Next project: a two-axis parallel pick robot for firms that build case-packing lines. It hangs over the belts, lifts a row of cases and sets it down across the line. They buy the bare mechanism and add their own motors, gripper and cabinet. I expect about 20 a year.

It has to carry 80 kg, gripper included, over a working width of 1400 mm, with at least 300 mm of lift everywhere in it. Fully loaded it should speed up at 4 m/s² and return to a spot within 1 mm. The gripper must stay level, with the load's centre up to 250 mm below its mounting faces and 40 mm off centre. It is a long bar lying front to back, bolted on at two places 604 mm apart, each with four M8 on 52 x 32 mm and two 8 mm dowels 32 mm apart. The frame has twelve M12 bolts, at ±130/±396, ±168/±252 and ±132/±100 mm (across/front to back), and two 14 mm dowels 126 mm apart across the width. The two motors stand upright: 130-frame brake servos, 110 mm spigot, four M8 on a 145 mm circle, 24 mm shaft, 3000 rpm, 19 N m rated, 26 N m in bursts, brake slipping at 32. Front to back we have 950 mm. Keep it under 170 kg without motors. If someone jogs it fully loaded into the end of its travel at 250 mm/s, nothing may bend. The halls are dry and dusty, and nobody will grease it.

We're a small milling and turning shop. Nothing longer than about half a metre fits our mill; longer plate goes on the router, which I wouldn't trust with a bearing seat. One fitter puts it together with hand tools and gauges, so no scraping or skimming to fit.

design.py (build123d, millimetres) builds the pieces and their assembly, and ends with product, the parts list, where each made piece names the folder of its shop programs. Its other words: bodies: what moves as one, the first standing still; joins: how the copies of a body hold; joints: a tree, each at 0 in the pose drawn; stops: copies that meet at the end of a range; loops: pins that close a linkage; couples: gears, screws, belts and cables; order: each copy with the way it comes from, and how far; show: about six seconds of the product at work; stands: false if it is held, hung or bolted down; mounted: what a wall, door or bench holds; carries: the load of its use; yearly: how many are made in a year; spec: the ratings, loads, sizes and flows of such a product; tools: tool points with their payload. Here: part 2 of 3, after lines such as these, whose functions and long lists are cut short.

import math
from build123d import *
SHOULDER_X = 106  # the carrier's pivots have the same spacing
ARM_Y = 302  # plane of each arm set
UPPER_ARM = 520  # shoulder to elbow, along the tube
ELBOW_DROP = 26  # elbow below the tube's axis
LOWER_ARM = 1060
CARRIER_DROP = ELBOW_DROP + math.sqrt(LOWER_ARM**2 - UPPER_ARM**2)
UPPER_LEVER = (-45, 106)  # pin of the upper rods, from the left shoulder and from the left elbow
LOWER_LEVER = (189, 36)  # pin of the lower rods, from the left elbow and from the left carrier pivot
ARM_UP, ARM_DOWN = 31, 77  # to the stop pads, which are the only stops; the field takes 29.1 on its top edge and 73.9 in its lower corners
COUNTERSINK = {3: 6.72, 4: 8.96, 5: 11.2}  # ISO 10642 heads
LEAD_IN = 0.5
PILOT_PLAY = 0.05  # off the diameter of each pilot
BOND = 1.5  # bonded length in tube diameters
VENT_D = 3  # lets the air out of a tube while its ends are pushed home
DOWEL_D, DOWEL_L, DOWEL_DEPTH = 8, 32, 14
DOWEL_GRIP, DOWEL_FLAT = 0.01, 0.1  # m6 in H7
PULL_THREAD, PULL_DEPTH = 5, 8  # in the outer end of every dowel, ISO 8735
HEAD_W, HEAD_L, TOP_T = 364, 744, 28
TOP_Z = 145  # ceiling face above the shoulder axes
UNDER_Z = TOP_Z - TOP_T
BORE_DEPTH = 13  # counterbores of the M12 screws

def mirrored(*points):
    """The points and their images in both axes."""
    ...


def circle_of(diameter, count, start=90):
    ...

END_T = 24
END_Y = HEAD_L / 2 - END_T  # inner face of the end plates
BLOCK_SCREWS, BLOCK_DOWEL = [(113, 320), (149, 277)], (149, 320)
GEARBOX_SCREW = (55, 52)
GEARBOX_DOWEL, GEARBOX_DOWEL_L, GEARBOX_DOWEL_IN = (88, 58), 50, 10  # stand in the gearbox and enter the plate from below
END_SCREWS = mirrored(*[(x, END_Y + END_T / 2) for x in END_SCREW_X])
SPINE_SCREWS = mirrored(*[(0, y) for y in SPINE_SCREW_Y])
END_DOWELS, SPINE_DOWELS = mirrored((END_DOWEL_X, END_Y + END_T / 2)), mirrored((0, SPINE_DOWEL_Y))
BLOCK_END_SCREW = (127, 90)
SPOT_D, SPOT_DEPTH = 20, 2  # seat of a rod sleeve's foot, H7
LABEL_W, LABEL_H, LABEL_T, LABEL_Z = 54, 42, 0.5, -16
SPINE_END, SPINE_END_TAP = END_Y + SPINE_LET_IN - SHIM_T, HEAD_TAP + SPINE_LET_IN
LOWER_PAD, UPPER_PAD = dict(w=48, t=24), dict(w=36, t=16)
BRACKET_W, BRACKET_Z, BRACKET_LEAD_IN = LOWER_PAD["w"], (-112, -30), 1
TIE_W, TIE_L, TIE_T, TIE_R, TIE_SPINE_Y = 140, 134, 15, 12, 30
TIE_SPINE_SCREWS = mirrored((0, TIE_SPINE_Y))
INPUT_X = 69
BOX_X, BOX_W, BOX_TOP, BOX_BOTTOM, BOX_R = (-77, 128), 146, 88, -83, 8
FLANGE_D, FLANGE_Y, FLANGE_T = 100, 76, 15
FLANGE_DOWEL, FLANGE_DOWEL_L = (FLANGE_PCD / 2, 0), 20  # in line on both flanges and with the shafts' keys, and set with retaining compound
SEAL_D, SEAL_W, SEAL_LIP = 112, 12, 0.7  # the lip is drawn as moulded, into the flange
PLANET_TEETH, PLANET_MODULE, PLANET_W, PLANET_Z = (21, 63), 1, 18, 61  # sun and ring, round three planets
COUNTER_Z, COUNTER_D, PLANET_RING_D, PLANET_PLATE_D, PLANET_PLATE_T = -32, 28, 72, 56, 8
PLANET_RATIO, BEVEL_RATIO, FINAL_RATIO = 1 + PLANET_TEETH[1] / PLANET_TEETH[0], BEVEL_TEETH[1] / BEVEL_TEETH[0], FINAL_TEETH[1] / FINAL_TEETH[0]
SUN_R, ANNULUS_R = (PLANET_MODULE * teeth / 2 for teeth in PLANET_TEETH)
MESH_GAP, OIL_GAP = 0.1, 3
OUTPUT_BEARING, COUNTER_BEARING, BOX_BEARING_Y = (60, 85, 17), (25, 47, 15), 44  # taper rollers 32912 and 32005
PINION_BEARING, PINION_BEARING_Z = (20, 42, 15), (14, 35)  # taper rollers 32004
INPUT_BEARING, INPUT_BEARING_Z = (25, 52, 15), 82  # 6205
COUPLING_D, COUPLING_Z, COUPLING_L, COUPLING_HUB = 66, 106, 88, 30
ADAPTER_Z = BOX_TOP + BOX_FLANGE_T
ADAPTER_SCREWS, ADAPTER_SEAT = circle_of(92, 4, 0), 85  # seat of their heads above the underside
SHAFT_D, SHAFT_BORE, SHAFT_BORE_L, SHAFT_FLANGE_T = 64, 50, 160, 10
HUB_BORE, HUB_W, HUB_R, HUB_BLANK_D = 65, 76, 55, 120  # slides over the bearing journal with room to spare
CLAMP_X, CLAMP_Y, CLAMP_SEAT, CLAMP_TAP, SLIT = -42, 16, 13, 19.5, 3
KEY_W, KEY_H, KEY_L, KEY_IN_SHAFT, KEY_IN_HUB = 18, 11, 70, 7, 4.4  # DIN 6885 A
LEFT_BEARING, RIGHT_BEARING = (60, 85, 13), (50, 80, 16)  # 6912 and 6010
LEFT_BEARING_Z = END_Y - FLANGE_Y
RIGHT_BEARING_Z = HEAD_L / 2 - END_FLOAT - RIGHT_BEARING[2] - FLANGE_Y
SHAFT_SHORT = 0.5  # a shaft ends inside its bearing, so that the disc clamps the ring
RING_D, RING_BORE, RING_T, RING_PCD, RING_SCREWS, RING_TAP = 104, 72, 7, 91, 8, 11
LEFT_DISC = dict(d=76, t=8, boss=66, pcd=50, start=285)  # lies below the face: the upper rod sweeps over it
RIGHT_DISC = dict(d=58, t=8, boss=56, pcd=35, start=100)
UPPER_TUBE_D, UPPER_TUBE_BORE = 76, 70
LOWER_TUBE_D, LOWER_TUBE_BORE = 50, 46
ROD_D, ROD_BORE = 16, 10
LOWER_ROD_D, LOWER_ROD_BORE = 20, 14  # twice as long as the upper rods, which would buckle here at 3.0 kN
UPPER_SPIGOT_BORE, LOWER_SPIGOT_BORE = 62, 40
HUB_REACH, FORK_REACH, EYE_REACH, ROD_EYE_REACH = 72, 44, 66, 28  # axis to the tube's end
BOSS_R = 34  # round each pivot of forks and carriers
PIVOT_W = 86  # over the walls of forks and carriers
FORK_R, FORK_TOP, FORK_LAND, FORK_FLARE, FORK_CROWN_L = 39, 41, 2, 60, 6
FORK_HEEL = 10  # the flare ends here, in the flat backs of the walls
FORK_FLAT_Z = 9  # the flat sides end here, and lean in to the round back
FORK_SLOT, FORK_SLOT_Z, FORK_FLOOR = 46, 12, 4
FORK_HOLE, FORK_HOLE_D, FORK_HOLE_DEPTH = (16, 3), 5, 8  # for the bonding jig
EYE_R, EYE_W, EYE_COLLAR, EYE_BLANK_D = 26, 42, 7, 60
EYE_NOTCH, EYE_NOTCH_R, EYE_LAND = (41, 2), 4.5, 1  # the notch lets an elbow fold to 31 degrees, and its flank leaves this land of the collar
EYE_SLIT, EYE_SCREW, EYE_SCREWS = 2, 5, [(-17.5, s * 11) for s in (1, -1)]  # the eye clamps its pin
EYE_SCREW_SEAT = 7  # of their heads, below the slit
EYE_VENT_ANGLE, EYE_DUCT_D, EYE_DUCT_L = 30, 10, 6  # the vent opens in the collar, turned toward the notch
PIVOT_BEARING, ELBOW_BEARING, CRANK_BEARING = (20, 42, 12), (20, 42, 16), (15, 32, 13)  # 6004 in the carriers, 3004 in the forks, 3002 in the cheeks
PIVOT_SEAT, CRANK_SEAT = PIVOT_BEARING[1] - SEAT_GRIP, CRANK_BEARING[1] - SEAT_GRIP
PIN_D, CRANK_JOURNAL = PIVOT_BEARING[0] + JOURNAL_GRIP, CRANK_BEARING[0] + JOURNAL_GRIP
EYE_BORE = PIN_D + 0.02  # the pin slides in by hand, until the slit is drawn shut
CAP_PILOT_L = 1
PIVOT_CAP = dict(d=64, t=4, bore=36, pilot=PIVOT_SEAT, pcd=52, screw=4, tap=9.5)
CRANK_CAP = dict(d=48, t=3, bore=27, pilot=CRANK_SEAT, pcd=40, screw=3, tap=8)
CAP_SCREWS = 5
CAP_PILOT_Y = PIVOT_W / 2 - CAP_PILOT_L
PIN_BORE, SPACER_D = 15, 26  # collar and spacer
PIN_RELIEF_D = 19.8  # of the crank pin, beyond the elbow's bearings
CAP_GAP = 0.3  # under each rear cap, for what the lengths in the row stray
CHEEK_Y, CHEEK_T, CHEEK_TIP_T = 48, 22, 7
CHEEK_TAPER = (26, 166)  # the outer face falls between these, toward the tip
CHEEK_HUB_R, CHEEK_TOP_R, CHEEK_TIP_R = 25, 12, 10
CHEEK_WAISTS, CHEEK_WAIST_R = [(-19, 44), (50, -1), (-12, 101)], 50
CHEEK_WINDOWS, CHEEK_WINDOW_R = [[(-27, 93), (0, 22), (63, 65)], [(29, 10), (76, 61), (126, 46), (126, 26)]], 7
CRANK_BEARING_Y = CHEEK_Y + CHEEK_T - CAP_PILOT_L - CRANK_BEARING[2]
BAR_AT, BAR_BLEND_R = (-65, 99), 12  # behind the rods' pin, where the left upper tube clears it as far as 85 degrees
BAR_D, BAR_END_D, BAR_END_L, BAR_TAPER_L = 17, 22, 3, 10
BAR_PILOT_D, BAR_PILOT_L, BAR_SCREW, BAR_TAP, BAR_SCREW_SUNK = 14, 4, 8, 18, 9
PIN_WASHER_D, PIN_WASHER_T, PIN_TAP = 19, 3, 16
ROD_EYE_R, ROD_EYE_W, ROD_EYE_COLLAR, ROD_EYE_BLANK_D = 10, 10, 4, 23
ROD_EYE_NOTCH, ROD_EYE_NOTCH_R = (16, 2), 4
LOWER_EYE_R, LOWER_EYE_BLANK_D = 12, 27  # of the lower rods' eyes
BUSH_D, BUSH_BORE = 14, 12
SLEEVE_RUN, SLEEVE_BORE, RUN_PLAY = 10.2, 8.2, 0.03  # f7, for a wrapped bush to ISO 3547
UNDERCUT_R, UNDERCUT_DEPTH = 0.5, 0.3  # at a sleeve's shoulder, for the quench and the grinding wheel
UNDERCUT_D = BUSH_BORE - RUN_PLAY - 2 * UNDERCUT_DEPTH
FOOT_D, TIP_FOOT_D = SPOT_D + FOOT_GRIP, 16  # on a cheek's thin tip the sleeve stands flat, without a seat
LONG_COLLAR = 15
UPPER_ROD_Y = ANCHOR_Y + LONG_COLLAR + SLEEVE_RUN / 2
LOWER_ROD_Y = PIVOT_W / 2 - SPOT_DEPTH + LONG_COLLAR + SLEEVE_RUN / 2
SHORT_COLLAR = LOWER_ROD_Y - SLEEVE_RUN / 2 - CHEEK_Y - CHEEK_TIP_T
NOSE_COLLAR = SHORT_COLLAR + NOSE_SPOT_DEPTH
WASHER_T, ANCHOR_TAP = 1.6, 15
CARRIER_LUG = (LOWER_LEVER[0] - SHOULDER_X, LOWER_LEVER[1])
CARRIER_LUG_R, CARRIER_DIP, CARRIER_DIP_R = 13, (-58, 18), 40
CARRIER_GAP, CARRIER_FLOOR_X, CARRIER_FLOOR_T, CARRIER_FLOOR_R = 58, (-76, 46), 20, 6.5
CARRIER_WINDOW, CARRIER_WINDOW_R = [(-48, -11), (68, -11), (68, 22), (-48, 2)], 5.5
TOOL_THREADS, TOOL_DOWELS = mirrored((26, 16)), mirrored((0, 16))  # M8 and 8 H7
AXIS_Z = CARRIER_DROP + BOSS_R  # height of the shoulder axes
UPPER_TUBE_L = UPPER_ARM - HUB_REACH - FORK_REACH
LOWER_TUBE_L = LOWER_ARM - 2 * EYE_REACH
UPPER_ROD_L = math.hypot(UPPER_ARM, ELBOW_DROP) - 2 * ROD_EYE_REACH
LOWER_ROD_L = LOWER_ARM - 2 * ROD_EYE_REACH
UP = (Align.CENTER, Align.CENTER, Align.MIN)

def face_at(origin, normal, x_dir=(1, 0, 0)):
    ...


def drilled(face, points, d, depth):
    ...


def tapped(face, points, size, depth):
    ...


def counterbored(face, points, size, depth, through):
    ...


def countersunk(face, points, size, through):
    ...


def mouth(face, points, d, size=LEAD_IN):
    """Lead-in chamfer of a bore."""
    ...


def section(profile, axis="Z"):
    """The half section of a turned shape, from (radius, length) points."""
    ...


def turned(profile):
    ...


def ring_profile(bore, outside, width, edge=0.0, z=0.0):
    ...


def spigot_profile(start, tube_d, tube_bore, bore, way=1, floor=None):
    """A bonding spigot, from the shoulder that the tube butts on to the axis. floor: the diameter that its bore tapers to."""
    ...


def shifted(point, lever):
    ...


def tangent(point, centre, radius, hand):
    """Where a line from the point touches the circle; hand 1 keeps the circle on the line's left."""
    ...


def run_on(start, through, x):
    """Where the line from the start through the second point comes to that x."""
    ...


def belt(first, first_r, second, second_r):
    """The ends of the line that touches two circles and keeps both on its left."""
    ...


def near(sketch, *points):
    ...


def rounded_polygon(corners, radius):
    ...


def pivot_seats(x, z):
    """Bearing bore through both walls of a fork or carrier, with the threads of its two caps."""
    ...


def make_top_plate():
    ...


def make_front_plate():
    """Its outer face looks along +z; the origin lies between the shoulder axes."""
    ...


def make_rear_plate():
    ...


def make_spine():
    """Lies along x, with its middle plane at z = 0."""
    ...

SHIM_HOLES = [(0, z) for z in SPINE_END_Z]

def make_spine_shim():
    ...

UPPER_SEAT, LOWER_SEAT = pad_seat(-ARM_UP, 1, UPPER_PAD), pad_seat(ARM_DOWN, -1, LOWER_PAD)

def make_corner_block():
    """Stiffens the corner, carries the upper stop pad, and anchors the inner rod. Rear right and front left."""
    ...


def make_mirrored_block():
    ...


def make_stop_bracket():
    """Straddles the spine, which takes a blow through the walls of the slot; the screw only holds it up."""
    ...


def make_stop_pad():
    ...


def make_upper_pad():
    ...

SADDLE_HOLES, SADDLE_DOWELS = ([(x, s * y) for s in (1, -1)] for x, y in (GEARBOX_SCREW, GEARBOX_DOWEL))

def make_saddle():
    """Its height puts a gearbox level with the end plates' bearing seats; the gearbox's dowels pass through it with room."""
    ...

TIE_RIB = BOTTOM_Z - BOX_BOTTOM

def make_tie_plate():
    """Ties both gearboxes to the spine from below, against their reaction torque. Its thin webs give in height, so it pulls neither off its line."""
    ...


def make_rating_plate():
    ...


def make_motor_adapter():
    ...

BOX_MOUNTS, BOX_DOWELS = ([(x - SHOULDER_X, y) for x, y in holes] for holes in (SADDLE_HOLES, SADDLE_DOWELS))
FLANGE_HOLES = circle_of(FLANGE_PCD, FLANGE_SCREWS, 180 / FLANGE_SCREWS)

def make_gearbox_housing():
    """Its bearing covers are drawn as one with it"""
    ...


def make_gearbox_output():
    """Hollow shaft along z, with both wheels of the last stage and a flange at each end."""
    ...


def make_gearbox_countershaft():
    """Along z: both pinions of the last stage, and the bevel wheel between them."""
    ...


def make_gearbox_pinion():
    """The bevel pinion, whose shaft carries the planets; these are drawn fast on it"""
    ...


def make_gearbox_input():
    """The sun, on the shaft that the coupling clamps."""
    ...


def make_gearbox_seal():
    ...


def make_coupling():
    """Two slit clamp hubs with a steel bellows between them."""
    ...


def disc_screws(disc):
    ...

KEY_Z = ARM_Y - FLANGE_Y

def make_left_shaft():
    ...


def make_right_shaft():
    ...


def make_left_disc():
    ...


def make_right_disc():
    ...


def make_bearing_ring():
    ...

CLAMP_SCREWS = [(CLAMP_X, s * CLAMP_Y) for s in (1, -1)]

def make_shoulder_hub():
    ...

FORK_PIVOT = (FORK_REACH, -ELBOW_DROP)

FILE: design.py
FORK_BLANK_R = math.ceil(math.hypot(PIVOT_W / 2, ELBOW_DROP + BOSS_R)) + 2


def fork_profile():
    flare = UPPER_TUBE_D / 2 + (FORK_HEEL - FORK_LAND) * math.tan(math.radians(FORK_FLARE))
    nose = FORK_REACH + BOSS_R + 1
    return [(0, nose), (FORK_BLANK_R, nose), (FORK_BLANK_R, FORK_HEEL), (flare, FORK_HEEL), (UPPER_TUBE_D / 2, FORK_LAND),
            *spigot_profile(0, UPPER_TUBE_D, UPPER_TUBE_BORE, UPPER_SPIGOT_BORE, -1)]


def fork_side():
    top, low, tail = (FORK_CROWN_L, FORK_TOP), (FORK_LAND, -UPPER_TUBE_D / 2 - 1), -UPPER_ARM
    with BuildSketch() as side:
        Polygon((tail, low[1]), low, tangent(low, FORK_PIVOT, BOSS_R, 1), tangent(top, FORK_PIVOT, BOSS_R, -1), top, (tail, FORK_TOP), align=None)
        with Locations(FORK_PIVOT):
            Circle(BOSS_R)
    return side.sketch


def fork_front():
    """Seen along the tube: round above, flat-sided below."""
    x, z = tangent((PIVOT_W / 2, FORK_FLAT_Z), (0, 0), FORK_R, 1)
    half = [(PIVOT_W / 2, -FORK_BLANK_R), (PIVOT_W / 2, FORK_FLAT_Z), (x, z)]
    with BuildSketch() as front:
        Circle(FORK_R)
        Polygon(*half, *[(-y, z) for y, z in reversed(half)], align=None)
    return front.sketch


def fork_slot():
    with BuildSketch() as slot:
        with Locations((0, FORK_SLOT_Z)):
            Circle(FORK_SLOT / 2)
            Rectangle(FORK_SLOT, 2 * FORK_BLANK_R, align=(Align.CENTER, Align.MAX))
    return slot.sketch


def make_elbow_fork():
    with BuildPart() as fork:
        revolve(section(fork_profile(), "X"), Axis.X)
        extrude(Plane.XZ * fork_side(), PIVOT_W, both=True, mode=Mode.INTERSECT)
        extrude(Plane.YZ * fork_front(), UPPER_ARM, both=True, mode=Mode.INTERSECT)
        extrude(Plane.YZ.offset(FORK_FLOOR) * fork_slot(), PIVOT_W, mode=Mode.SUBTRACT)
        drilled(Plane.YZ.offset(FORK_FLOOR), [(0, 0)], VENT_D, FORK_FLOOR)
        pivot_seats(*FORK_PIVOT)
        for side in (1, -1):
            drilled(face_at((FORK_HOLE[0], side * PIVOT_W / 2, FORK_HOLE[1]), (0, side, 0)), [(0, 0)], FORK_HOLE_D, FORK_HOLE_DEPTH)
    return fork.part


def arm_eye_profile():
    return [(0, -EYE_R - 1), (EYE_BLANK_D / 2, -EYE_R - 1), (EYE_BLANK_D / 2, EYE_R), (LOWER_TUBE_D / 2, EYE_REACH - EYE_COLLAR - 3), *spigot_profile(EYE_REACH, LOWER_TUBE_D, LOWER_TUBE_BORE, LOWER_SPIGOT_BORE)]


EYE_VENT = Plane(Pos(EYE_REACH - EYE_COLLAR / 2, 0, 0) * Rot(EYE_VENT_ANGLE - 90, 0, 0) * Pos(0, 0, LOWER_TUBE_D / 2))


def arm_eye_side():
    """A ring on a neck that is notched on top, where the fork's lip and the upper tube come; the notch's flank takes the corner off the collar."""
    tip, over = EYE_REACH + BOND * LOWER_TUBE_D, run_on(EYE_NOTCH, (EYE_REACH - EYE_LAND, LOWER_TUBE_D / 2), EYE_REACH)
    with BuildSketch() as side:
        Polygon((0, -EYE_R), (tip, -EYE_R), (tip, over[1]), over, EYE_NOTCH, tangent(EYE_NOTCH, (0, 0), EYE_R, 1), align=None)
        fillet(near(side, EYE_NOTCH), EYE_NOTCH_R)
        Circle(EYE_R)
    return side.sketch


def make_arm_eye():
    with BuildPart() as eye:
        revolve(section(arm_eye_profile(), "X"), Axis.X)
        extrude(Plane.XZ * arm_eye_side(), EYE_BLANK_D, both=True, mode=Mode.INTERSECT)
        with Locations(*[(EYE_REACH - EYE_COLLAR, side * EYE_W, 0) for side in (1, -1)]):
            Box(2 * EYE_REACH, EYE_W, EYE_BLANK_D, align=(Align.MAX, Align.CENTER, Align.CENTER), mode=Mode.SUBTRACT)
        drilled(Plane.YZ.offset(EYE_REACH), [(0, 0)], EYE_DUCT_D, EYE_DUCT_L)
        drilled(EYE_VENT, [(0, 0)], VENT_D, LOWER_TUBE_D / 2)
        Cylinder(EYE_BORE / 2, EYE_W, rotation=(90, 0, 0), mode=Mode.SUBTRACT)
        for side in (1, -1):
            mouth(face_at((0, side * EYE_W / 2, 0), (0, side, 0)), [(0, 0)], EYE_BORE)
        Box(EYE_BLANK_D, EYE_W, EYE_SLIT, align=(Align.MAX, Align.CENTER, Align.CENTER), mode=Mode.SUBTRACT)
        counterbored(face_at((0, 0, -EYE_R), (0, 0, -1)), EYE_SCREWS, EYE_SCREW, EYE_R - EYE_SCREW_SEAT, EYE_R)
        drilled(Plane.XY.offset(EYE_R), EYE_SCREWS, EYE_SCREW, EYE_R)  # M5
    return eye.part


def collar_end(bearing):
    """Where the front bearing stops on its pin, from the middle of the eye."""
    return CAP_PILOT_Y - bearing[2]


def pin_collar(bearing):
    """Between the eye and the front bearing."""
    r, collar, end, c = PIN_D / 2, SPACER_D / 2, collar_end(bearing), 0.3
    return [(r, EYE_W / 2), (collar - c, EYE_W / 2), (collar, EYE_W / 2 + c), (collar, end - c), (collar - c, end), (r, end)]


def pin_profile(bearing):
    """Hollow, so that a bolt through it draws the rear bearing home, with a sleeve that bears on both rings."""
    r, end, c = PIN_D / 2, PIVOT_W / 2, LEAD_IN
    front = [(r, end - c), (r - c, end), (PIN_BORE / 2 + c, end), (PIN_BORE / 2, end - c)]
    return pin_collar(bearing) + front + [(r, -z) for r, z in reversed(front)]


def make_pivot_pin():
    return turned(pin_profile(PIVOT_BEARING))


def make_elbow_pin():
    return turned(pin_profile(ELBOW_BEARING))


CRANK_PIN_END = CRANK_BEARING_Y + CRANK_BEARING[2] - SHAFT_SHORT


def crank_pin_profile():
    """An elbow pin with a journal for a cheek beyond each end."""
    relief, journal, c = PIN_RELIEF_D / 2, CRANK_JOURNAL / 2, LEAD_IN
    front = [(PIN_D / 2, PIVOT_W / 2), (relief, PIVOT_W / 2 + c), (relief, CRANK_BEARING_Y - 1), (relief - 1, CRANK_BEARING_Y), (journal, CRANK_BEARING_Y),
             (journal, CRANK_PIN_END - c), (journal - c, CRANK_PIN_END), (0, CRANK_PIN_END)]
    return pin_collar(ELBOW_BEARING) + front + [(r, -z) for r, z in reversed(front)]


def make_crank_pin():
    with BuildPart() as pin:
        revolve(section(crank_pin_profile()), Axis.Z)
        for side in (1, -1):
            tapped(face_at((0, 0, side * CRANK_PIN_END), (0, 0, side)), [(0, 0)], 8, PIN_TAP)
    return pin.part


def spacer_profile(bearing):
    """Between the eye and the rear bearing, which stops on it."""
    return ring_profile(bearing[0] + 0.2, SPACER_D, collar_end(bearing) - CAP_GAP - EYE_W / 2, 0.3)


def make_pivot_spacer():
    return turned(spacer_profile(PIVOT_BEARING))


def make_elbow_spacer():
    return turned(spacer_profile(ELBOW_BEARING))


def cap_profile(cap):
    bore, pilot, r, c = cap["bore"] / 2, (cap["pilot"] - PILOT_PLAY) / 2, cap["d"] / 2, 0.3
    return [(bore, -CAP_PILOT_L), (pilot - c, -CAP_PILOT_L), (pilot, c - CAP_PILOT_L), (pilot, 0), (r, 0), (r, cap["t"] - c), (r - c, cap["t"]), (bore + c, cap["t"]), (bore, cap["t"] - c)]


def bearing_cap(cap):
    with BuildPart() as piece:
        revolve(section(cap_profile(cap)), Axis.Z)
        countersunk(Plane.XY.offset(cap["t"]), circle_of(cap["pcd"], CAP_SCREWS), cap["screw"], cap["t"])
    return piece.part


def make_pivot_cap():
    return bearing_cap(PIVOT_CAP)


def make_crank_cap():
    return bearing_cap(CRANK_CAP)


def carrier_side():
    left, right = (-SHOULDER_X, 0), (SHOULDER_X, 0)
    with BuildSketch() as side:
        Polygon(*belt(left, BOSS_R, right, BOSS_R), *belt(right, BOSS_R, CARRIER_LUG, CARRIER_LUG_R), tangent(CARRIER_DIP, CARRIER_LUG, CARRIER_LUG_R, -1),
                CARRIER_DIP, tangent(CARRIER_DIP, left, BOSS_R, 1), align=None)
        fillet(near(side, CARRIER_DIP), CARRIER_DIP_R)
        with Locations(left, right):
            Circle(BOSS_R)
        with Locations(CARRIER_LUG):
            Circle(CARRIER_LUG_R)
        add(rounded_polygon(CARRIER_WINDOW, CARRIER_WINDOW_R), mode=Mode.SUBTRACT)
    return side.sketch


def carrier_ends():
    """Where the floor is open, for the eyes of the lower arms."""
    with BuildSketch() as ends:
        with Locations((CARRIER_FLOOR_X[0] - SHOULDER_X, 0), (CARRIER_FLOOR_X[1] + SHOULDER_X, 0)):
            RectangleRounded(2 * SHOULDER_X, CARRIER_GAP, CARRIER_FLOOR_R)
    return ends.sketch


def make_carrier():
    with BuildPart() as carrier:
        extrude(Plane.XZ * carrier_side(), PIVOT_W / 2, both=True)
        with Locations((0, 0, CARRIER_FLOOR_T - BOSS_R)):
            Box(4 * SHOULDER_X, CARRIER_GAP, 2 * BOSS_R, align=UP, mode=Mode.SUBTRACT)
        extrude(carrier_ends(), BOSS_R, both=True, mode=Mode.SUBTRACT)
        for hand in (1, -1):
            pivot_seats(hand * SHOULDER_X, 0)
        for side in (1, -1):
            lug = face_at((CARRIER_LUG[0], side * PIVOT_W / 2, CARRIER_LUG[1]), (0, side, 0))
            drilled(lug, [(0, 0)], SPOT_D, SPOT_DEPTH)
            drilled(lug, [(0, 0)], 8, PIVOT_W / 2)  # M8
        tool_face = face_at((0, 0, -BOSS_R), (0, 0, -1))
        drilled(tool_face, TOOL_THREADS, 8, CARRIER_FLOOR_T)  # M8
        drilled(tool_face, TOOL_DOWELS, DOWEL_D, CARRIER_FLOOR_T)
    return carrier.part


# ================================================================ levelling linkage
def cheek_outline():
    back, under, neck = CHEEK_WAISTS
    with BuildSketch() as outline:
        Polygon(tangent(under, (0, 0), CHEEK_HUB_R, -1), under, tangent(under, LOWER_LEVER, CHEEK_TIP_R, 1), tangent(neck, LOWER_LEVER, CHEEK_TIP_R, -1), neck,
                tangent(neck, UPPER_LEVER, CHEEK_TOP_R, 1), tangent(back, UPPER_LEVER, CHEEK_TOP_R, -1), back, tangent(back, (0, 0), CHEEK_HUB_R, 1), align=None)
        fillet(near(outline, *CHEEK_WAISTS), CHEEK_WAIST_R)
        for centre, radius in (((0, 0), CHEEK_HUB_R), (UPPER_LEVER, CHEEK_TOP_R), (LOWER_LEVER, CHEEK_TIP_R)):
            with Locations(centre):
                Circle(radius)
        lobe = belt(BAR_AT, BAR_END_D / 2, UPPER_LEVER, CHEEK_TOP_R)
        Polygon(*belt(UPPER_LEVER, CHEEK_TOP_R, BAR_AT, BAR_END_D / 2), *lobe, align=None)
        with Locations(BAR_AT):
            Circle(BAR_END_D / 2)
        fillet(near(outline, lobe[1]), BAR_BLEND_R)
        for corners in CHEEK_WINDOWS:
            add(rounded_polygon(corners, CHEEK_WINDOW_R), mode=Mode.SUBTRACT)
    return outline.sketch


def make_front_cheek():
    """Its outer face looks along +z; the origin lies on the elbow axis."""
    outer, inner = Plane.XY.offset(CHEEK_T), face_at((*BAR_AT, 0), (0, 0, -1))
    with BuildPart() as cheek:
        extrude(cheek_outline(), CHEEK_T)
        with BuildSketch(Plane.XZ):
            Polygon((CHEEK_TAPER[0], CHEEK_T), (CHEEK_TAPER[1], CHEEK_TIP_T), (UPPER_ARM, CHEEK_TIP_T), (UPPER_ARM, CHEEK_T), align=None)
        extrude(amount=UPPER_ARM, both=True, mode=Mode.SUBTRACT)
        drilled(outer, [(0, 0)], CRANK_SEAT, CAP_PILOT_L + CRANK_BEARING[2])
        drilled(outer, [(0, 0)], CRANK_CAP["bore"], CHEEK_T)
        mouth(outer, [(0, 0)], CRANK_SEAT)
        tapped(outer, circle_of(CRANK_CAP["pcd"], CAP_SCREWS), CRANK_CAP["screw"], CRANK_CAP["tap"])
        drilled(outer, [UPPER_LEVER], SPOT_D, SPOT_DEPTH)
        tapped(outer.offset(-SPOT_DEPTH), [UPPER_LEVER], 8, ANCHOR_TAP)
        drilled(outer, [LOWER_LEVER], 8, CHEEK_T)  # M8
        counterbored(outer, [BAR_AT], BAR_SCREW, BAR_SCREW_SUNK, CHEEK_T)
        drilled(inner, [(0, 0)], BAR_PILOT_D, BAR_PILOT_L + LEAD_IN)
    return cheek.part


def make_rear_cheek():
    return mirror(make_front_cheek(), Plane.YZ)


BAR_END = CHEEK_Y + BAR_PILOT_L


def crank_bar_profile():
    pilot, c = (BAR_PILOT_D - PILOT_PLAY) / 2, LEAD_IN
    half = [(BAR_D / 2, CHEEK_Y - BAR_END_L - BAR_TAPER_L), (BAR_END_D / 2, CHEEK_Y - BAR_END_L), (BAR_END_D / 2, CHEEK_Y), (pilot, CHEEK_Y), (pilot, BAR_END - c), (pilot - c, BAR_END), (0, BAR_END)]
    return half + [(r, -z) for r, z in reversed(half)]


def make_crank_bar():
    """Stainless steel, for stiffness: it takes the moment of the upper rods, which pull outside the bearings, and holds both cheeks upright."""
    with BuildPart() as bar:
        revolve(section(crank_bar_profile()), Axis.Z)
        for side in (1, -1):
            tapped(face_at((0, 0, side * BAR_END), (0, 0, side)), [(0, 0)], BAR_SCREW, BAR_TAP)
    return bar.part


def pin_washer_profile():
    return ring_profile(SLEEVE_BORE, PIN_WASHER_D, PIN_WASHER_T)


def make_pin_washer():
    return turned(pin_washer_profile())


def rod_eye_profile(tube_d, tube_bore, r, blank_d):
    return [(0, -r - 1), (blank_d / 2, -r - 1), (blank_d / 2, r), (tube_d / 2, ROD_EYE_REACH - ROD_EYE_COLLAR - 2), *spigot_profile(ROD_EYE_REACH, tube_d, tube_bore, 0)]


def rod_eye_side(tube_d, r):
    """A ring on a neck that is notched on top, up to the collar."""
    top, low = [(ROD_EYE_REACH - ROD_EYE_COLLAR, s * tube_d / 2) for s in (1, -1)]
    with BuildSketch() as side:
        Polygon(tangent(low, (0, 0), r, -1), low, top, ROD_EYE_NOTCH, tangent(ROD_EYE_NOTCH, (0, 0), r, 1), align=None)
        fillet(near(side, ROD_EYE_NOTCH), ROD_EYE_NOTCH_R)
        Circle(r)
    return side.sketch


def rod_eye(tube_d, tube_bore, r, blank_d):
    with BuildPart() as eye:
        extrude(Plane.XZ * rod_eye_side(tube_d, r), ROD_EYE_W / 2, both=True)
        with Locations((ROD_EYE_REACH - ROD_EYE_COLLAR, 0, 0)):
            Box(UPPER_ARM, PIVOT_W, PIVOT_W, align=(Align.MIN, Align.CENTER, Align.CENTER))
        revolve(section(rod_eye_profile(tube_d, tube_bore, r, blank_d), "X"), Axis.X, mode=Mode.INTERSECT)
        Cylinder(BUSH_D / 2, ROD_EYE_W, rotation=(90, 0, 0), mode=Mode.SUBTRACT)
        for side in (1, -1):
            mouth(face_at((0, side * ROD_EYE_W / 2, 0), (0, side, 0)), [(0, 0)], BUSH_D, 0.3)
    return eye.part


def make_rod_eye():
    return rod_eye(ROD_D, ROD_BORE, ROD_EYE_R, ROD_EYE_BLANK_D)


def make_lower_rod_eye():
    return rod_eye(LOWER_ROD_D, LOWER_ROD_BORE, LOWER_EYE_R, LOWER_EYE_BLANK_D)


def sleeve_profile(collar, foot):
    """Hardened and ground. The bolt clamps it on its foot, which takes the rod's moment; the rod's bush runs on it, between collar and washer."""
    run, r, end, c = (BUSH_BORE - RUN_PLAY) / 2, foot / 2, collar + SLEEVE_RUN, 0.3
    return [(SLEEVE_BORE / 2, 0), (r - c, 0), (r, c), (r, collar), (run, collar), (run, end - c), (run - c, end), (SLEEVE_BORE / 2, end)]


def rod_sleeve(collar, foot):
    middle = UNDERCUT_D / 2 + UNDERCUT_R
    with BuildPart() as sleeve:
        revolve(section(sleeve_profile(collar, foot)), Axis.Z)
        revolve(section(ring_profile(UNDERCUT_D, 2 * middle, UNDERCUT_R, z=collar)), Axis.Z)  # fills the corner, for the undercut to round
        with BuildSketch(Plane.XZ):
            with Locations((middle, collar + UNDERCUT_R)):
                Circle(UNDERCUT_R)
        revolve(axis=Axis.Z, mode=Mode.SUBTRACT)
    return sleeve.part


def make_long_sleeve():
    return rod_sleeve(LONG_COLLAR, FOOT_D)


def make_short_sleeve():
    return rod_sleeve(SHORT_COLLAR, TIP_FOOT_D)


def make_nose_sleeve():
    return rod_sleeve(NOSE_COLLAR, FOOT_D)


# ================================================================ standard parts
CAP_HEAD = {5: (8.5, 4), 8: (13, 6), 12: (18, 10)}  # ISO 4762: head, key
SUNK_KEY = {3: 2, 4: 2.5, 5: 3}
HEX_AF, HEX_HEAD_H, THIN_NUT_H = 13, 5.3, 4  # M8


def hexagon(across_flats, z):
    with BuildSketch(Plane.XY.offset(z)) as sketch:
        RegularPolygon(across_flats / 2, 6, major_radius=False)
    return sketch.sketch


def shank(d, length):
    tip = min(0.12 * d, 0.6)
    return [(0, -length), (d / 2 - tip, -length), (d / 2, tip - length)]


def make_cap_screw(d, length):
    head, key = CAP_HEAD[d]
    with BuildPart() as screw:
        revolve(section([*shank(d, length), (d / 2, 0), (head / 2, 0), (head / 2, 0.9 * d), (head / 2 - 0.1 * d, d), (0, d)]), Axis.Z)
        extrude(hexagon(key, d), -0.55 * d, mode=Mode.SUBTRACT)
    return screw.part


def make_sunk_screw(d, length):
    head = COUNTERSINK[d]
    with BuildPart() as screw:
        revolve(section([*shank(d, length), (d / 2, (d - head) / 2), (head / 2, 0), (0, 0)]), Axis.Z)
        extrude(hexagon(SUNK_KEY[d], 0), -0.44 * d, mode=Mode.SUBTRACT)
    return screw.part


def make_hex_bolt(length):
    with BuildPart() as bolt:
        revolve(section([*shank(8, length), (4, 0), (0, 0)]), Axis.Z)
        extrude(hexagon(HEX_AF, 0), HEX_HEAD_H)
    return bolt.part


def make_lock_nut():
    with BuildPart() as nut:
        extrude(hexagon(HEX_AF, 0), THIN_NUT_H)
        Cylinder(4, THIN_NUT_H, align=UP, mode=Mode.SUBTRACT)
    return nut.part


def make_dowel(length):
    """ISO 8735: it is drawn by the thread in its top, and a flat along it vents a blind hole."""
    r, c = (DOWEL_D + DOWEL_GRIP) / 2, 0.8
    with BuildPart() as dowel:
        revolve(section([(0, 0), (r - c, 0), (r, c), (r, length - c), (r - c, length), (0, length)]), Axis.Z)
        split(bisect_by=Plane.YZ.offset(r - DOWEL_FLAT), keep=Keep.BOTTOM)
        tapped(Plane.XY.offset(length), [(0, 0)], PULL_THREAD, PULL_DEPTH)
    return dowel.part


def make_key():
    with BuildPart() as key:
        with BuildSketch():
            SlotOverall(KEY_L, KEY_W)
        extrude(amount=KEY_H)
        chamfer(key.edges().filter_by(Axis.Z, reverse=True), LEAD_IN)
    return key.part


def make_ring(bore, outside, width):
    return turned(ring_profile(bore, outside, width))


def race_d(bearing):
    return round(bearing[0] + 0.32 * (bearing[1] - bearing[0]), 1)


def raceway(bearing, gap=0.0):
    """The groove of the inner ring, whose balls keep the outer ring in line with it"""
    r, middle, half, deep = race_d(bearing) / 2 + gap, bearing[2] / 2, bearing[2] / 6, 0.5
    return [(r, middle - half), (r - deep, middle - half + deep), (r - deep, middle + half - deep), (r, middle + half)]


def make_inner_ring(bearing):
    plain = ring_profile(bearing[0], race_d(bearing), bearing[2], 0.3)
    return turned(plain[:3] + raceway(bearing) + plain[3:])


def make_outer_ring(bearing):
    """With its balls and seals."""
    a, b, w, c = race_d(bearing) / 2 + 0.05, bearing[1] / 2, bearing[2], 0.3
    land = b - 0.18 * (bearing[1] - bearing[0]) / 2 - 1
    return turned([(a, c), (land, c), (land, 0), (b - c, 0), (b, c), (b, w - c), (b - c, w), (land, w), (land, w - c), (a, w - c), *reversed(raceway(bearing, 0.05))])


# ================================================================ where each copy goes, in the order of assembly
PLACES, BODIES, JOINS, JOINTS, LOOPS, COUPLES, STOPS, TOOLS = {}, {"head": []}, [], [], [], [], [], []
PADS, OUTPUTS, PLATES, BLOCKS = {}, {}, {}, {}
HANDS, SETS = {-1: "left", 1: "right"}, {-1: "front", 1: "rear"}
STAGES = ("countershaft", "bevel pinion", "input")
ABOVE, BELOW = (0, 0, 1), (0, 0, -1)
HEAD = Pos(0, 0, AXIS_Z)
FLIP = Rot(180, 0, 0)


def copy_of(piece, place, body="head"):
    PLACES.setdefault(piece, []).append(place)
    name = f"{piece}-{len(PLACES[piece])}"
    BODIES.setdefault(body, []).append(name)
    return name


def put(copies, way, travel):
    return {"put": [copies] if isinstance(copies, str) else list(copies), "from": [round(v, 6) for v in way], "travel": travel}


def group(name, steps, way, travel):
    return [{"group": name, "steps": steps}, put("@" + name, way, travel)]

def facing(side, x, y, z):
    """Looks to the front (side -1) or to the rear (1), with its y upward; z counts from the shoulder axes."""
    return HEAD * face_at((x, y, z), (0, side, 0), (-side, 0, 0)).location


def screws(piece, face, points, z=0.0, body="head"):
    return [copy_of(piece, face * Pos(x, y, z), body) for x, y in points]


def way_of(place, axis=(0, 0, 1)):
    return tuple((place * Pos(*axis)).position - place.position)


def link_frame(start, end, y, up):
    """x from pin to pin, z toward the side that up names."""
    along = Vector(end[0] - start[0], 0, end[1] - start[1]).normalized()
    normal = Vector(-along.Z, 0, along.X)
    return HEAD * Plane((start[0], y, start[1]), x_dir=along, z_dir=normal if normal.Z * up > 0 else -normal).location


def hinge(name, on, moves, at, y, **more):
    JOINTS.append({"name": name, "type": "hinge", "on": on, "moves": moves, "at": [at[0], y, AXIS_Z + at[1]], "axis": [0, 1, 0], **more})


def loop(first, second, at, y):
    LOOPS.append({"between": [first, second], "at": [at[0], y, AXIS_Z + at[1]], "axis": [0, 1, 0]})


def bearing(piece, place, inner_body, outer_body, shaft, seat=None):
    """Pressed onto its shaft. The outer ring is pressed too where its seat is named, and else slides in it."""
    inner, outer = copy_of(piece + " inner ring", place, inner_body), copy_of(piece + " outer ring", place, outer_body)
    JOINS.extend([[inner, shaft, "press"]] + ([[outer, seat, "press"]] if seat else []))
    return [inner, outer]


def elbow_at(hand):
    return hand * (SHOULDER_X + UPPER_ARM), -ELBOW_DROP


def wrist_at(hand):
    return hand * SHOULDER_X, -CARRIER_DROP


def stop_pad(piece, pad, seat, holder, side, hand, angle):
    place = HEAD * Pos(0, side * ARM_Y, 0) * Rot(0, 0, 90 - 90 * hand) * seat
    PADS[side, hand, angle] = copy_of(piece, place * Pos(0, 0, pad["t"] / 2) * Plane.YZ.location)
    JOINS.append([PADS[side, hand, angle], holder, "glue"])
    return put(PADS[side, hand, angle], way_of(place), 20)


def head_frame():
    """Top plate and spine."""
    plate, spine = copy_of("Top plate", HEAD * Pos(0, 0, UNDER_Z)), copy_of("Spine", HEAD * Plane.YZ.location)
    return [{"put": [plate]}, put(spine, BELOW, 60), put(top_dowels(SPINE_DOWELS, spine), ABOVE, 60), put(top_screws(SPINE_SCREWS), ABOVE, 60)]


def corner(side, hand):
    """A corner block with its upper stop. The screw through the end plate draws it square against that, before those from above are tightened."""
    block = BLOCKS[side, hand] = copy_of("Corner block" if hand == side else "Mirrored block", HEAD * Rot(0, 0, 90 - 90 * side))
    padded = [{"put": [block]}, stop_pad("Upper pad", UPPER_PAD, UPPER_SEAT, block, side, hand, -ARM_UP)]
    dowel, *bolts = [(hand * x, side * y) for x, y in (BLOCK_DOWEL, *BLOCK_SCREWS)]
    end_screw = copy_of("Head screw", facing(side, hand * BLOCK_END_SCREW[0], side * (HEAD_L / 2 - BORE_DEPTH), BLOCK_END_SCREW[1]))
    return [*group(f"{SETS[side]} {HANDS[hand]} corner", padded, (hand, 0, 0), 100), put(top_dowels([dowel], block), ABOVE, 60),
            put(end_screw, (0, side, 0), 70), put(top_screws(bolts), ABOVE, 60)]


def lower_stops(side):
    """The bracket covers the hubs' clamp screws, and goes on after them."""
    place = HEAD * Pos(0, side * ARM_Y, 0)
    bracket = copy_of("Stop bracket", place)
    steps = [{"put": [bracket]}] + [stop_pad("Stop pad", LOWER_PAD, LOWER_SEAT, bracket, side, hand, ARM_DOWN) for hand in HANDS]
    screw = copy_of("Bracket screw", place * Pos(0, 0, BRACKET_Z[0] + BORE_DEPTH) * FLIP)
    return group(f"{SETS[side]} lower stops", steps, BELOW, 60) + [put(screw, BELOW, 60)]


def dowels(piece, face, points, z, holder, body="head"):
    """Their vent flats are turned away from the flanks of the slots."""
    pins = [copy_of(piece, face * Pos(x, y, z) * Rot(0, 0, 45), body) for x, y in points]
    JOINS.extend([pin, holder, "press"] for pin in pins)
    return pins


def top_dowels(points, holder):
    """Driven through the top plate, to the floor of their holes in the piece under it."""
    return dowels("Dowel", HEAD, points, UNDER_Z - DOWEL_DEPTH, holder)


def top_screws(points):
    return screws("Head screw", HEAD, points, TOP_Z - BORE_DEPTH)


def gearbox(hand):
    """One gearbox with its coupling and motor adapter, hung under the top plate."""
    side_name = HANDS[hand]
    arm, counter_body, pinion_body, input_body = (f"{side_name} {name}" for name in ("upper arms", *STAGES))
    turn = Rot(0, 0, 90 - 90 * hand)
    box = HEAD * Pos(hand * SHOULDER_X, 0, 0) * turn
    upright, input_x = box * Pos(INPUT_X, 0, 0), hand * (SHOULDER_X + INPUT_X)
    housing, output = copy_of("Gearbox housing", box), copy_of("Gearbox output", box * Rot(90, 0, 0), arm)
    counter = copy_of("Gearbox countershaft", upright * Pos(0, 0, COUNTER_Z) * Rot(90, 0, 0), counter_body)
    pinion, sun = copy_of("Gearbox pinion", upright, pinion_body), copy_of("Gearbox input", upright, input_body)
    unit, OUTPUTS[hand] = [housing, output, counter, pinion, sun, copy_of("Gearbox ring gear", upright * Pos(0, 0, PLANET_Z))], output
    unit += [copy_of("Gearbox output bearing", facing(side, hand * SHOULDER_X, side * BOX_BEARING_Y, 0)) for side in SETS]
    unit += [copy_of("Gearbox countershaft bearing", facing(side, input_x, side * BOX_BEARING_Y, COUNTER_Z)) for side in SETS]
    unit += [copy_of("Gearbox seal", facing(side, hand * SHOULDER_X, side * (BOX_W / 2 - SEAL_W), 0)) for side in SETS]
    unit += [copy_of("Gearbox pinion bearing", upright * Pos(0, 0, z)) for z in PINION_BEARING_Z] + [copy_of("Gearbox input bearing", upright * Pos(0, 0, INPUT_BEARING_Z))]
    coupling = copy_of("Coupling", upright * Pos(0, 0, COUPLING_Z), input_body)
    JOINS.append([coupling, sun, "clamp"])  # by the coupling's own screw, which is left undrawn
    steps = [{"put": unit}, put(coupling, ABOVE, 50), put(copy_of("Motor adapter", upright * Pos(0, 0, ADAPTER_Z)), ABOVE, 120),
             put(screws("Adapter screw", upright, ADAPTER_SCREWS, ADAPTER_Z + ADAPTER_SEAT), ABOVE, 140),
             put(dowels("Gearbox dowel", box, BOX_DOWELS, BOX_TOP - GEARBOX_DOWEL_IN, housing), ABOVE, 140),
             put(copy_of("Saddle", HEAD * turn * Pos(0, 0, BOX_TOP)), ABOVE, 140)]
    # The customer's motor drives this joint, and its brake holds it. The gears don't lock themselves: without a motor the arms sink to their lower pads.
    hinge(f"{side_name} shoulder", "head", arm, (hand * SHOULDER_X, 0), 0, axis=[0, hand, 0], range=[-ARM_UP, ARM_DOWN])
    hinge(counter_body, "head", counter_body, (input_x, COUNTER_Z), 0, axis=[0, hand, 0])
    for body in (pinion_body, input_body):
        hinge(body, "head", body, (input_x, PLANET_Z), 0, axis=[0, 0, 1])
    for follower, driver, ratio, pair in ((counter_body, f"{side_name} shoulder", -FINAL_RATIO, [counter, output]), (pinion_body, counter_body, BEVEL_RATIO, [pinion, counter]),
                                          (input_body, pinion_body, PLANET_RATIO, [sun, pinion])):
        COUPLES.append({"follows": follower, "drive": driver, "ratio": ratio, "between": pair, "unit": True})
    bolts = screws("Gearbox screw", HEAD * turn, SADDLE_HOLES, TOP_Z - BORE_DEPTH)
    return group(f"{side_name} gearbox", steps, BELOW, 320) + [put(bolts, ABOVE, 90)]


def tie():
    under = HEAD * Pos(0, 0, BOX_BOTTOM)
    bolts = screws("Head screw", under * FLIP, mirrored(GEARBOX_SCREW), TIE_T) + screws("Head screw", under * FLIP, TIE_SPINE_SCREWS, TIE_T - TIE_RIB)
    return [put(copy_of("Tie plate", under), BELOW, 40), put(bolts, BELOW, 60)]


def shaft_frame(hand, side):
    """z outward along the shaft from the gearbox flange, x toward the arm."""
    return HEAD * face_at((hand * SHOULDER_X, side * FLANGE_Y, 0), (0, side, 0), (hand, 0, 0)).location


def upper_arm(hand, side):
    """Drive shaft, key, and the bonded arm on them."""
    body, shaft_place, out = f"{HANDS[hand]} upper arms", shaft_frame(hand, side), (0, side, 0)
    arm = HEAD * Pos(hand * SHOULDER_X, side * ARM_Y, 0) * Rot(0, 0, 90 - 90 * hand)
    shaft = copy_of(f"{HANDS[hand].title()} shaft", shaft_place, body)
    key = copy_of("Key", shaft_place * face_at((HUB_BORE / 2 - KEY_IN_SHAFT, 0, KEY_Z), (1, 0, 0), (0, 0, 1)).location, body)
    hub, fork = copy_of("Shoulder hub", arm, body), copy_of("Elbow fork", arm * Pos(UPPER_ARM - FORK_REACH, 0, 0), body)
    tube = copy_of("Upper tube", arm * Pos(HUB_REACH, 0, 0) * Rot(0, 90, 0), body)
    JOINS.extend([[hub, tube, "glue"], [fork, tube, "glue"], [hub, shaft, "clamp"]])
    bonded = [{"put": [hub]}, put(tube, (hand, 0, 0), 130), put(fork, (hand, 0, 0), 130)]
    steps = [put(dowels("Flange dowel", shaft_place, [FLANGE_DOWEL], SHAFT_FLANGE_T - FLANGE_DOWEL_L, OUTPUTS[hand], body), out, 30), put(shaft, out, 30),
             put(screws("Flange screw", shaft_place, FLANGE_HOLES, SHAFT_FLANGE_T, body), out, 30), put(key, (hand, 0, 0), 30),
             *group(f"{SETS[side]} {HANDS[hand]} upper arm", bonded, out, 140), put(screws("Clamp screw", arm * FLIP, CLAMP_SCREWS, CLAMP_SEAT, body), BELOW, 70)]
    return steps, shaft, tube, fork


def end_plate(side, shafts):
    """An end plate, set by its dowels alone; then the spine's shim, the corner blocks, and the outer bearings of both shafts."""
    out, inner = (0, side, 0), facing(side, 0, side * END_Y, 0)
    plate = PLATES[side] = copy_of(f"{SETS[side].title()} plate", inner)
    steps = [put(plate, out, 60), put(top_dowels([p for p in END_DOWELS if p[1] * side > 0], plate), ABOVE, 60),
             put(top_screws([p for p in END_SCREWS if p[1] * side > 0]), ABOVE, 60),
             put(copy_of("Spine shim", facing(side, 0, side * SPINE_END, 0)), BELOW, 200), put(screws("Head screw", inner, SHIM_HOLES, END_T - BORE_DEPTH), out, 70)]
    for hand in HANDS:
        steps += corner(side, hand)
    for hand, z, size, disc in ((-1, LEFT_BEARING_Z, LEFT_BEARING, LEFT_DISC), (1, RIGHT_BEARING_Z, RIGHT_BEARING, RIGHT_DISC)):
        body, name, seat = f"{HANDS[hand]} upper arms", HANDS[hand].title(), shaft_frame(hand, side) * Pos(0, 0, z)
        steps.append(put(bearing(f"{name} bearing", seat, body, "head", shafts[hand]), out, 40))
        steps.append(put(copy_of(f"{name} disc", seat * Pos(0, 0, size[2]), body), out, 30))
        steps.append(put(screws("Disc screw", seat, disc_screws(disc), size[2] + disc["t"], body), out, 30))
    ring = facing(side, SHOULDER_X, side * HEAD_L / 2, 0)
    return steps + [put(copy_of("Bearing ring", ring), out, 30), put(screws("Ring screw", ring, circle_of(RING_PCD, RING_SCREWS), RING_T), out, 30)]


def link(tube_piece, eye_piece, frame, length, reach, body, travel):
    """A carbon tube with an eye bonded into each end."""
    ends = [frame, frame * Pos(length, 0, 0) * Rot(0, 0, 180)]
    eyes = [copy_of(eye_piece, end, body) for end in ends]
    tube = copy_of(tube_piece, frame * Pos(reach, 0, 0) * Rot(0, 90, 0), body)
    JOINS.extend([eye, tube, "glue"] for eye in eyes)
    along = way_of(frame, (1, 0, 0))
    return [{"put": [eyes[0]]}, put(tube, along, travel), put(eyes[1], along, travel)], eyes, ends


def pivot(kind, size, pin_piece, at, y, eye, eye_place, body, housing, housing_body, cap_piece):
    """A pin clamped in an eye, on two bearings that are pressed into the walls of a fork or carrier. The front cap sets the place of the whole row."""
    front, rear, to_front, to_rear = facing(-1, at[0], y, at[1]), facing(1, at[0], y, at[1]), (0, -1, 0), (0, 1, 0)
    pin, belly = copy_of(pin_piece, front, body), eye_place * FLIP
    JOINS.append([eye, pin, "clamp"])

    def cap(wall, out):
        return [put(copy_of(cap_piece, wall * Pos(0, 0, PIVOT_W / 2), housing_body), out, 50),
                put(screws("Cap screw", wall, circle_of(PIVOT_CAP["pcd"], CAP_SCREWS), PIVOT_W / 2 + PIVOT_CAP["t"], housing_body), out, 30)]

    fitted = [{"put": [pin]}, put(bearing(f"{kind} bearing", front * Pos(0, 0, collar_end(size)), body, housing_body, pin, housing), to_front, 60)]
    return [*group(f"{pin} with its bearing", fitted, to_front, 160), *cap(front, to_front), put(copy_of(f"{kind} spacer", rear * Pos(0, 0, EYE_W / 2), body), to_rear, 70),
            put(bearing(f"{kind} bearing", rear * Pos(0, 0, collar_end(size) - CAP_GAP), body, housing_body, pin, housing), to_rear, 60), *cap(rear, to_rear),
            put(screws("Eye screw", belly, EYE_SCREWS, EYE_SCREW_SEAT, body), way_of(belly), 50)], pin


def rod(piece, body, start, end, y):
    frame = link_frame(start, end, y, 1)
    eye_piece = "Lower rod eye" if piece == "Lower rod" else "Rod eye"
    steps, eyes, ends = link(piece, eye_piece, frame, math.dist(start, end), ROD_EYE_REACH, body, 40)
    bushes = [copy_of("Rod bush", place * Rot(90, 0, 0) * Pos(0, 0, -ROD_EYE_W / 2), body) for place in ends]
    JOINS.extend([bush, eye, "press"] for bush, eye in zip(bushes, eyes))  # sold 0.03 to 0.07 over its H7 seat, drawn as fitted
    return steps + [put(bushes, (0, 1, 0), 20)]


def rod_pin(sleeve_piece, collar, bolt_piece, at, y, side, body, seat=None):
    """The step that sets a rod's sleeve, and those that bolt it; y is the rod's plane. Its foot is pressed in where a seat is named."""
    end, out = facing(side, at[0], y, at[1]) * Pos(0, 0, SLEEVE_RUN / 2), (0, side, 0)
    sleeve = copy_of(sleeve_piece, end * Pos(0, 0, -SLEEVE_RUN - collar), body)
    JOINS.extend([[sleeve, seat, "press"]] if seat else [])
    return put(sleeve, out, 20), [put(copy_of("Washer", end, body), out, 20), put(copy_of(bolt_piece, end * Pos(0, 0, WASHER_T), body), out, 60)]


def arm_set(side, forks):
    """Lower arms, carrier, bell crank and four rods of one set."""
    y, name = side * ARM_Y, SETS[side]
    carrier_body, crank = f"{name} carrier", f"{name} crank"
    lower = {hand: f"{name} {HANDS[hand]} lower arm" for hand in HANDS}
    steps, eyes, ends, pins, cheeks = [], {}, {}, {}, {}
    for hand in HANDS:
        frame = link_frame(elbow_at(hand), wrist_at(hand), y, 1)
        bonded, eyes[hand], ends[hand] = link("Lower tube", "Arm eye", frame, LOWER_ARM, EYE_REACH, lower[hand], 90)
        joint, pins[hand] = pivot("Elbow", ELBOW_BEARING, "Elbow pin" if hand > 0 else "Crank pin", elbow_at(hand), y, eyes[hand][0], frame, lower[hand],
                                  forks[hand], f"{HANDS[hand]} upper arms", "Fork cap")
        steps += group(lower[hand], bonded, BELOW, 80) + joint
        hinge(f"{name} {HANDS[hand]} elbow", f"{HANDS[hand]} upper arms", lower[hand], elbow_at(hand), y)
    carrier = copy_of("Carrier", HEAD * Pos(0, y, -CARRIER_DROP), carrier_body)
    steps.append(put(carrier, BELOW, 100))
    for hand in HANDS:
        steps += pivot("Pivot", PIVOT_BEARING, "Pivot pin", wrist_at(hand), y, eyes[hand][1], ends[hand][1], lower[hand], carrier, carrier_body, "Carrier cap")[0]
    hinge(f"{name} carrier pivot", lower[-1], carrier_body, wrist_at(-1), y)
    loop(lower[1], carrier_body, wrist_at(1), y)
    hinge(f"{name} crank pivot", lower[-1], crank, elbow_at(-1), y)
    TOOLS.append({"on": carrier, "at": [0, y, AXIS_Z - CARRIER_DROP - BOSS_R], "payload_kg": 40})

    elbow, bar = elbow_at(-1), shifted(elbow_at(-1), BAR_AT)
    anchor, top, tip, lug = shifted((-SHOULDER_X, 0), UPPER_LEVER), shifted(elbow, UPPER_LEVER), shifted(elbow, LOWER_LEVER), shifted(wrist_at(-1), LOWER_LEVER)
    for wall in SETS:
        out, axle = (0, wall, 0), facing(wall, elbow[0], y, elbow[1])
        cheek = cheeks[wall] = copy_of(f"{SETS[wall].title()} cheek", axle * Pos(0, 0, CHEEK_Y), crank)
        fitted = [{"put": [cheek]}, put(bearing("Crank bearing", axle * Pos(0, 0, CRANK_BEARING_Y), lower[-1], crank, pins[-1], cheek), out, 30),
                  put(copy_of("Crank cap", axle * Pos(0, 0, CHEEK_Y + CHEEK_T), crank), out, 20),
                  put(screws("Crank cap screw", axle, circle_of(CRANK_CAP["pcd"], CAP_SCREWS), CHEEK_Y + CHEEK_T + CRANK_CAP["t"], crank), out, 20)]
        steps += [*group(f"{cheek} with its bearing", fitted, out, 40),
                  put(copy_of("Pin washer", axle * Pos(0, 0, CRANK_BEARING_Y + CRANK_BEARING[2]), lower[-1]), out, 20),
                  put(copy_of("Pin bolt", axle * Pos(0, 0, CRANK_BEARING_Y + CRANK_BEARING[2] + PIN_WASHER_T), lower[-1]), out, 30)]
        if wall < 0:
            steps.append(put(copy_of("Crank bar", facing(wall, bar[0], y, bar[1]), crank), (0, 1, 0), 20))
        steps.append(put(copy_of("Bar bolt", facing(wall, bar[0], y, bar[1]) * Pos(0, 0, CHEEK_Y + CHEEK_T - BAR_SCREW_SUNK), crank), out, 40))
    for wall in SETS:
        body, rod_y = f"{name} set's {SETS[wall]} upper rod", y + wall * UPPER_ROD_Y
        long, nose = ("Long sleeve", LONG_COLLAR, "Anchor bolt"), ("Nose sleeve", NOSE_COLLAR, "Nose bolt")
        kind, seat = (long, PLATES[side]) if wall == side else (nose, BLOCKS[side, -1])  # on the end plate, or on the corner block's nose
        head_sleeve, head_bolt = rod_pin(*kind, anchor, rod_y, wall, "head", seat)
        top_sleeve, top_bolt = rod_pin(*long, top, rod_y, wall, crank, cheeks[wall])
        steps += [head_sleeve, top_sleeve, *group(body, rod("Upper rod", body, anchor, top, rod_y), (0, wall, 0), 20), *head_bolt, *top_bolt]
        hinge(f"{body} pin", "head", body, anchor, rod_y)
        loop(body, crank, top, rod_y)
    for wall in SETS:
        body, rod_y = f"{name} set's {SETS[wall]} lower rod", y + wall * LOWER_ROD_Y
        tip_sleeve, tip_bolt = rod_pin("Short sleeve", SHORT_COLLAR, "Tip bolt", tip, rod_y, wall, crank)
        lug_sleeve, lug_bolt = rod_pin("Long sleeve", LONG_COLLAR, "Lug bolt", lug, rod_y, wall, carrier_body, carrier)
        steps += [tip_sleeve, lug_sleeve, *group(body, rod("Lower rod", body, tip, lug, rod_y), (0, wall, 0), 20), *tip_bolt, *lug_bolt]
        for at, face, back, owner in ((tip, CHEEK_Y, 5.5, crank), (lug, CARRIER_GAP / 2, 7, carrier_body)):
            nut = copy_of("Lock nut", facing(-wall, at[0], y + wall * face, at[1]), owner)
            steps.append({"put": [nut], "path": [[0, -wall * back, 0], [0, 0, 80]]})
        hinge(f"{body} pin", crank, body, tip, rod_y)
        loop(body, carrier_body, lug, rod_y)
    return steps


ORDER = head_frame() + gearbox(-1) + gearbox(1)
FORKS, TUBES = {side: {} for side in SETS}, {}
for side in SETS:
    shafts = {}
    for hand in HANDS:
        steps, shafts[hand], TUBES[side, hand], FORKS[side][hand] = upper_arm(hand, side)
        ORDER += steps
    ORDER += end_plate(side, shafts) + lower_stops(side)
ORDER += tie()
STOPS += [{"joint": f"{HANDS[hand]} shoulder", "at": angle, "between": [TUBES[side, hand], pad]} for (side, hand, angle), pad in PADS.items() if side < 0]
for side in SETS:
    ORDER += arm_set(side, FORKS[side])
ORDER.append(put(copy_of("Rating plate", facing(-1, 0, -HEAD_L / 2, LABEL_Z)), (0, -1, 0), 20))
JOINS.append(["Rating plate-1", "Front plate-1", "glue"])


def placed(piece, shape):
    return [place * shape for place in PLACES[piece]]


if __name__ == "__main__":
    cap = make_pivot_cap()
    assembly = Compound(children=[
        *placed("Top plate", make_top_plate()),  # Top plate
        *placed("Front plate", make_front_plate()),  # Front plate
        *placed("Rear plate", make_rear_plate()),  # Rear plate
        *placed("Spine", make_spine()),  # Spine
        *placed("Spine shim", make_spine_shim()),  # Spine shim
        *placed("Corner block", make_corner_block()),  # Corner block
        *placed("Mirrored block", make_mirrored_block()),  # Mirrored block
        *placed("Stop bracket", make_stop_bracket()),  # Stop bracket
        *placed("Stop pad", make_stop_pad()),  # Stop pad
        *placed("Upper pad", make_upper_pad()),  # Upper pad
        *placed("Saddle", make_saddle()),  # Saddle
        *placed("Tie plate", make_tie_plate()),  # Tie plate
        *placed("Rating plate", make_rating_plate()),  # Rating plate
        *placed("Motor adapter", make_motor_adapter()),  # Motor adapter
        *placed("Left shaft", make_left_shaft()),  # Left shaft
        *placed("Right shaft", make_right_shaft()),  # Right shaft
        *placed("Left disc", make_left_disc()),  # Left disc
        *placed("Right disc", make_right_disc()),  # Right disc
        *placed("Bearing ring", make_bearing_ring()),  # Bearing ring
        *placed("Shoulder hub", make_shoulder_hub()),  # Shoulder hub
        *placed("Elbow fork", make_elbow_fork()),  # Elbow fork
        *placed("Arm eye", make_arm_eye()),  # Arm eye
        *placed("Pivot pin", make_pivot_pin()),  # Pivot pin
        *placed("Elbow pin", make_elbow_pin()),  # Elbow pin
        *placed("Crank pin", make_crank_pin()),  # Crank pin
        *placed("Pivot spacer", make_pivot_spacer()),  # Pivot spacer
        *placed("Elbow spacer", make_elbow_spacer()),  # Elbow spacer
        *placed("Fork cap", cap),  # Fork cap
        *placed("Carrier cap", cap),  # Carrier cap
        *placed("Carrier", make_carrier()),  # Carrier
        *placed("Front cheek", make_front_cheek()),  # Front cheek
        *placed("Rear cheek", make_rear_cheek()),  # Rear cheek
        *placed("Crank bar", make_crank_bar()),  # Crank bar
        *placed("Crank cap", make_crank_cap()),  # Crank cap
        *placed("Pin washer", make_pin_washer()),  # Pin washer
        *placed("Rod eye", make_rod_eye()),  # Rod eye
        *placed("Lower rod eye", make_lower_rod_eye()),  # Lower rod eye
        *placed("Long sleeve", make_long_sleeve()),  # Long sleeve
        *placed("Short sleeve", make_short_sleeve()),  # Short sleeve
        *placed("Nose sleeve", make_nose_sleeve()),  # Nose sleeve
        *placed("Upper tube", make_ring(UPPER_TUBE_BORE, UPPER_TUBE_D, UPPER_TUBE_L)),  # Upper tube
        *placed("Lower tube", make_ring(LOWER_TUBE_BORE, LOWER_TUBE_D, LOWER_TUBE_L)),  # Lower tube
        *placed("Upper rod", make_ring(ROD_BORE, ROD_D, UPPER_ROD_L)),  # Upper rod
        *placed("Lower rod", make_ring(LOWER_ROD_BORE, LOWER_ROD_D, LOWER_ROD_L)),  # Lower rod
        *placed("Gearbox housing", make_gearbox_housing()),  # Gearbox housing
        *placed("Gearbox output", make_gearbox_output()),  # Gearbox output
        *placed("Gearbox countershaft", make_gearbox_countershaft()),  # Gearbox countershaft
        *placed("Gearbox pinion", make_gearbox_pinion()),  # Gearbox pinion
        *placed("Gearbox input", make_gearbox_input()),  # Gearbox input
        *placed("Gearbox ring gear", make_ring(2 * (ANNULUS_R + MESH_GAP), PLANET_RING_D, PLANET_W)),  # Gearbox ring gear
        *placed("Gearbox seal", make_gearbox_seal()),  # Gearbox seal
        *placed("Gearbox output bearing", make_ring(*OUTPUT_BEARING)),  # Gearbox output bearing
        *placed("Gearbox countershaft bearing", make_ring(*COUNTER_BEARING)),  # Gearbox countershaft bearing
        *placed("Gearbox pinion bearing", make_ring(*PINION_BEARING)),  # Gearbox pinion bearing
        *placed("Gearbox input bearing", make_ring(*INPUT_BEARING)),  # Gearbox input bearing
        *placed("Coupling", make_coupling()),  # Coupling
        *placed("Left bearing inner ring", make_inner_ring(LEFT_BEARING)),  # Left bearing inner ring
        *placed("Left bearing outer ring", make_outer_ring(LEFT_BEARING)),  # Left bearing outer ring
        *placed("Right bearing inner ring", make_inner_ring(RIGHT_BEARING)),  # Right bearing inner ring
        *placed("Right bearing outer ring", make_outer_ring(RIGHT_BEARING)),  # Right bearing outer ring
        *placed("Pivot bearing inner ring", make_inner_ring(PIVOT_BEARING)),  # Pivot bearing inner ring
        *placed("Pivot bearing outer ring", make_outer_ring(PIVOT_BEARING)),  # Pivot bearing outer ring
        *placed("Elbow bearing inner ring", make_inner_ring(ELBOW_BEARING)),  # Elbow bearing inner ring
        *placed("Elbow bearing outer ring", make_outer_ring(ELBOW_BEARING)),  # Elbow bearing outer ring
        *placed("Crank bearing inner ring", make_inner_ring(CRANK_BEARING)),  # Crank bearing inner ring
        *placed("Crank bearing outer ring", make_outer_ring(CRANK_BEARING)),  # Crank bearing outer ring
        *placed("Rod bush", make_ring(BUSH_BORE, BUSH_D, ROD_EYE_W)),  # Rod bush
        *placed("Key", make_key()),  # Key
        *placed("Dowel", make_dowel(DOWEL_L)),  # Dowel
        *placed("Gearbox dowel", make_dowel(GEARBOX_DOWEL_L)),  # Gearbox dowel
        *placed("Flange dowel", make_dowel(FLANGE_DOWEL_L)),  # Flange dowel
        *placed("Head screw", make_cap_screw(12, 35)),  # Head screw
        *placed("Gearbox screw", make_cap_screw(12, 65)),  # Gearbox screw
        *placed("Bracket screw", make_cap_screw(12, 45)),  # Bracket screw
        *placed("Adapter screw", make_cap_screw(8, 100)),  # Adapter screw
        *placed("Flange screw", make_cap_screw(8, 20)),  # Flange screw
        *placed("Clamp screw", make_cap_screw(8, 30)),  # Clamp screw
        *placed("Disc screw", make_sunk_screw(5, 16)),  # Disc screw
        *placed("Ring screw", make_sunk_screw(4, 16)),  # Ring screw
        *placed("Cap screw", make_sunk_screw(4, 12)),  # Cap screw
        *placed("Crank cap screw", make_sunk_screw(3, 10)),  # Crank cap screw
        *placed("Eye screw", make_cap_screw(EYE_SCREW, 25)),  # Eye screw
        *placed("Pin bolt", make_hex_bolt(16)),  # Pin bolt
        *placed("Tip bolt", make_hex_bolt(25)),  # Tip bolt
        *placed("Nose bolt", make_hex_bolt(30)),  # Nose bolt
        *placed("Anchor bolt", make_hex_bolt(40)),  # Anchor bolt
        *placed("Lug bolt", make_hex_bolt(45)),  # Lug bolt
        *placed("Bar bolt", make_cap_screw(BAR_SCREW, 25)),  # Bar bolt
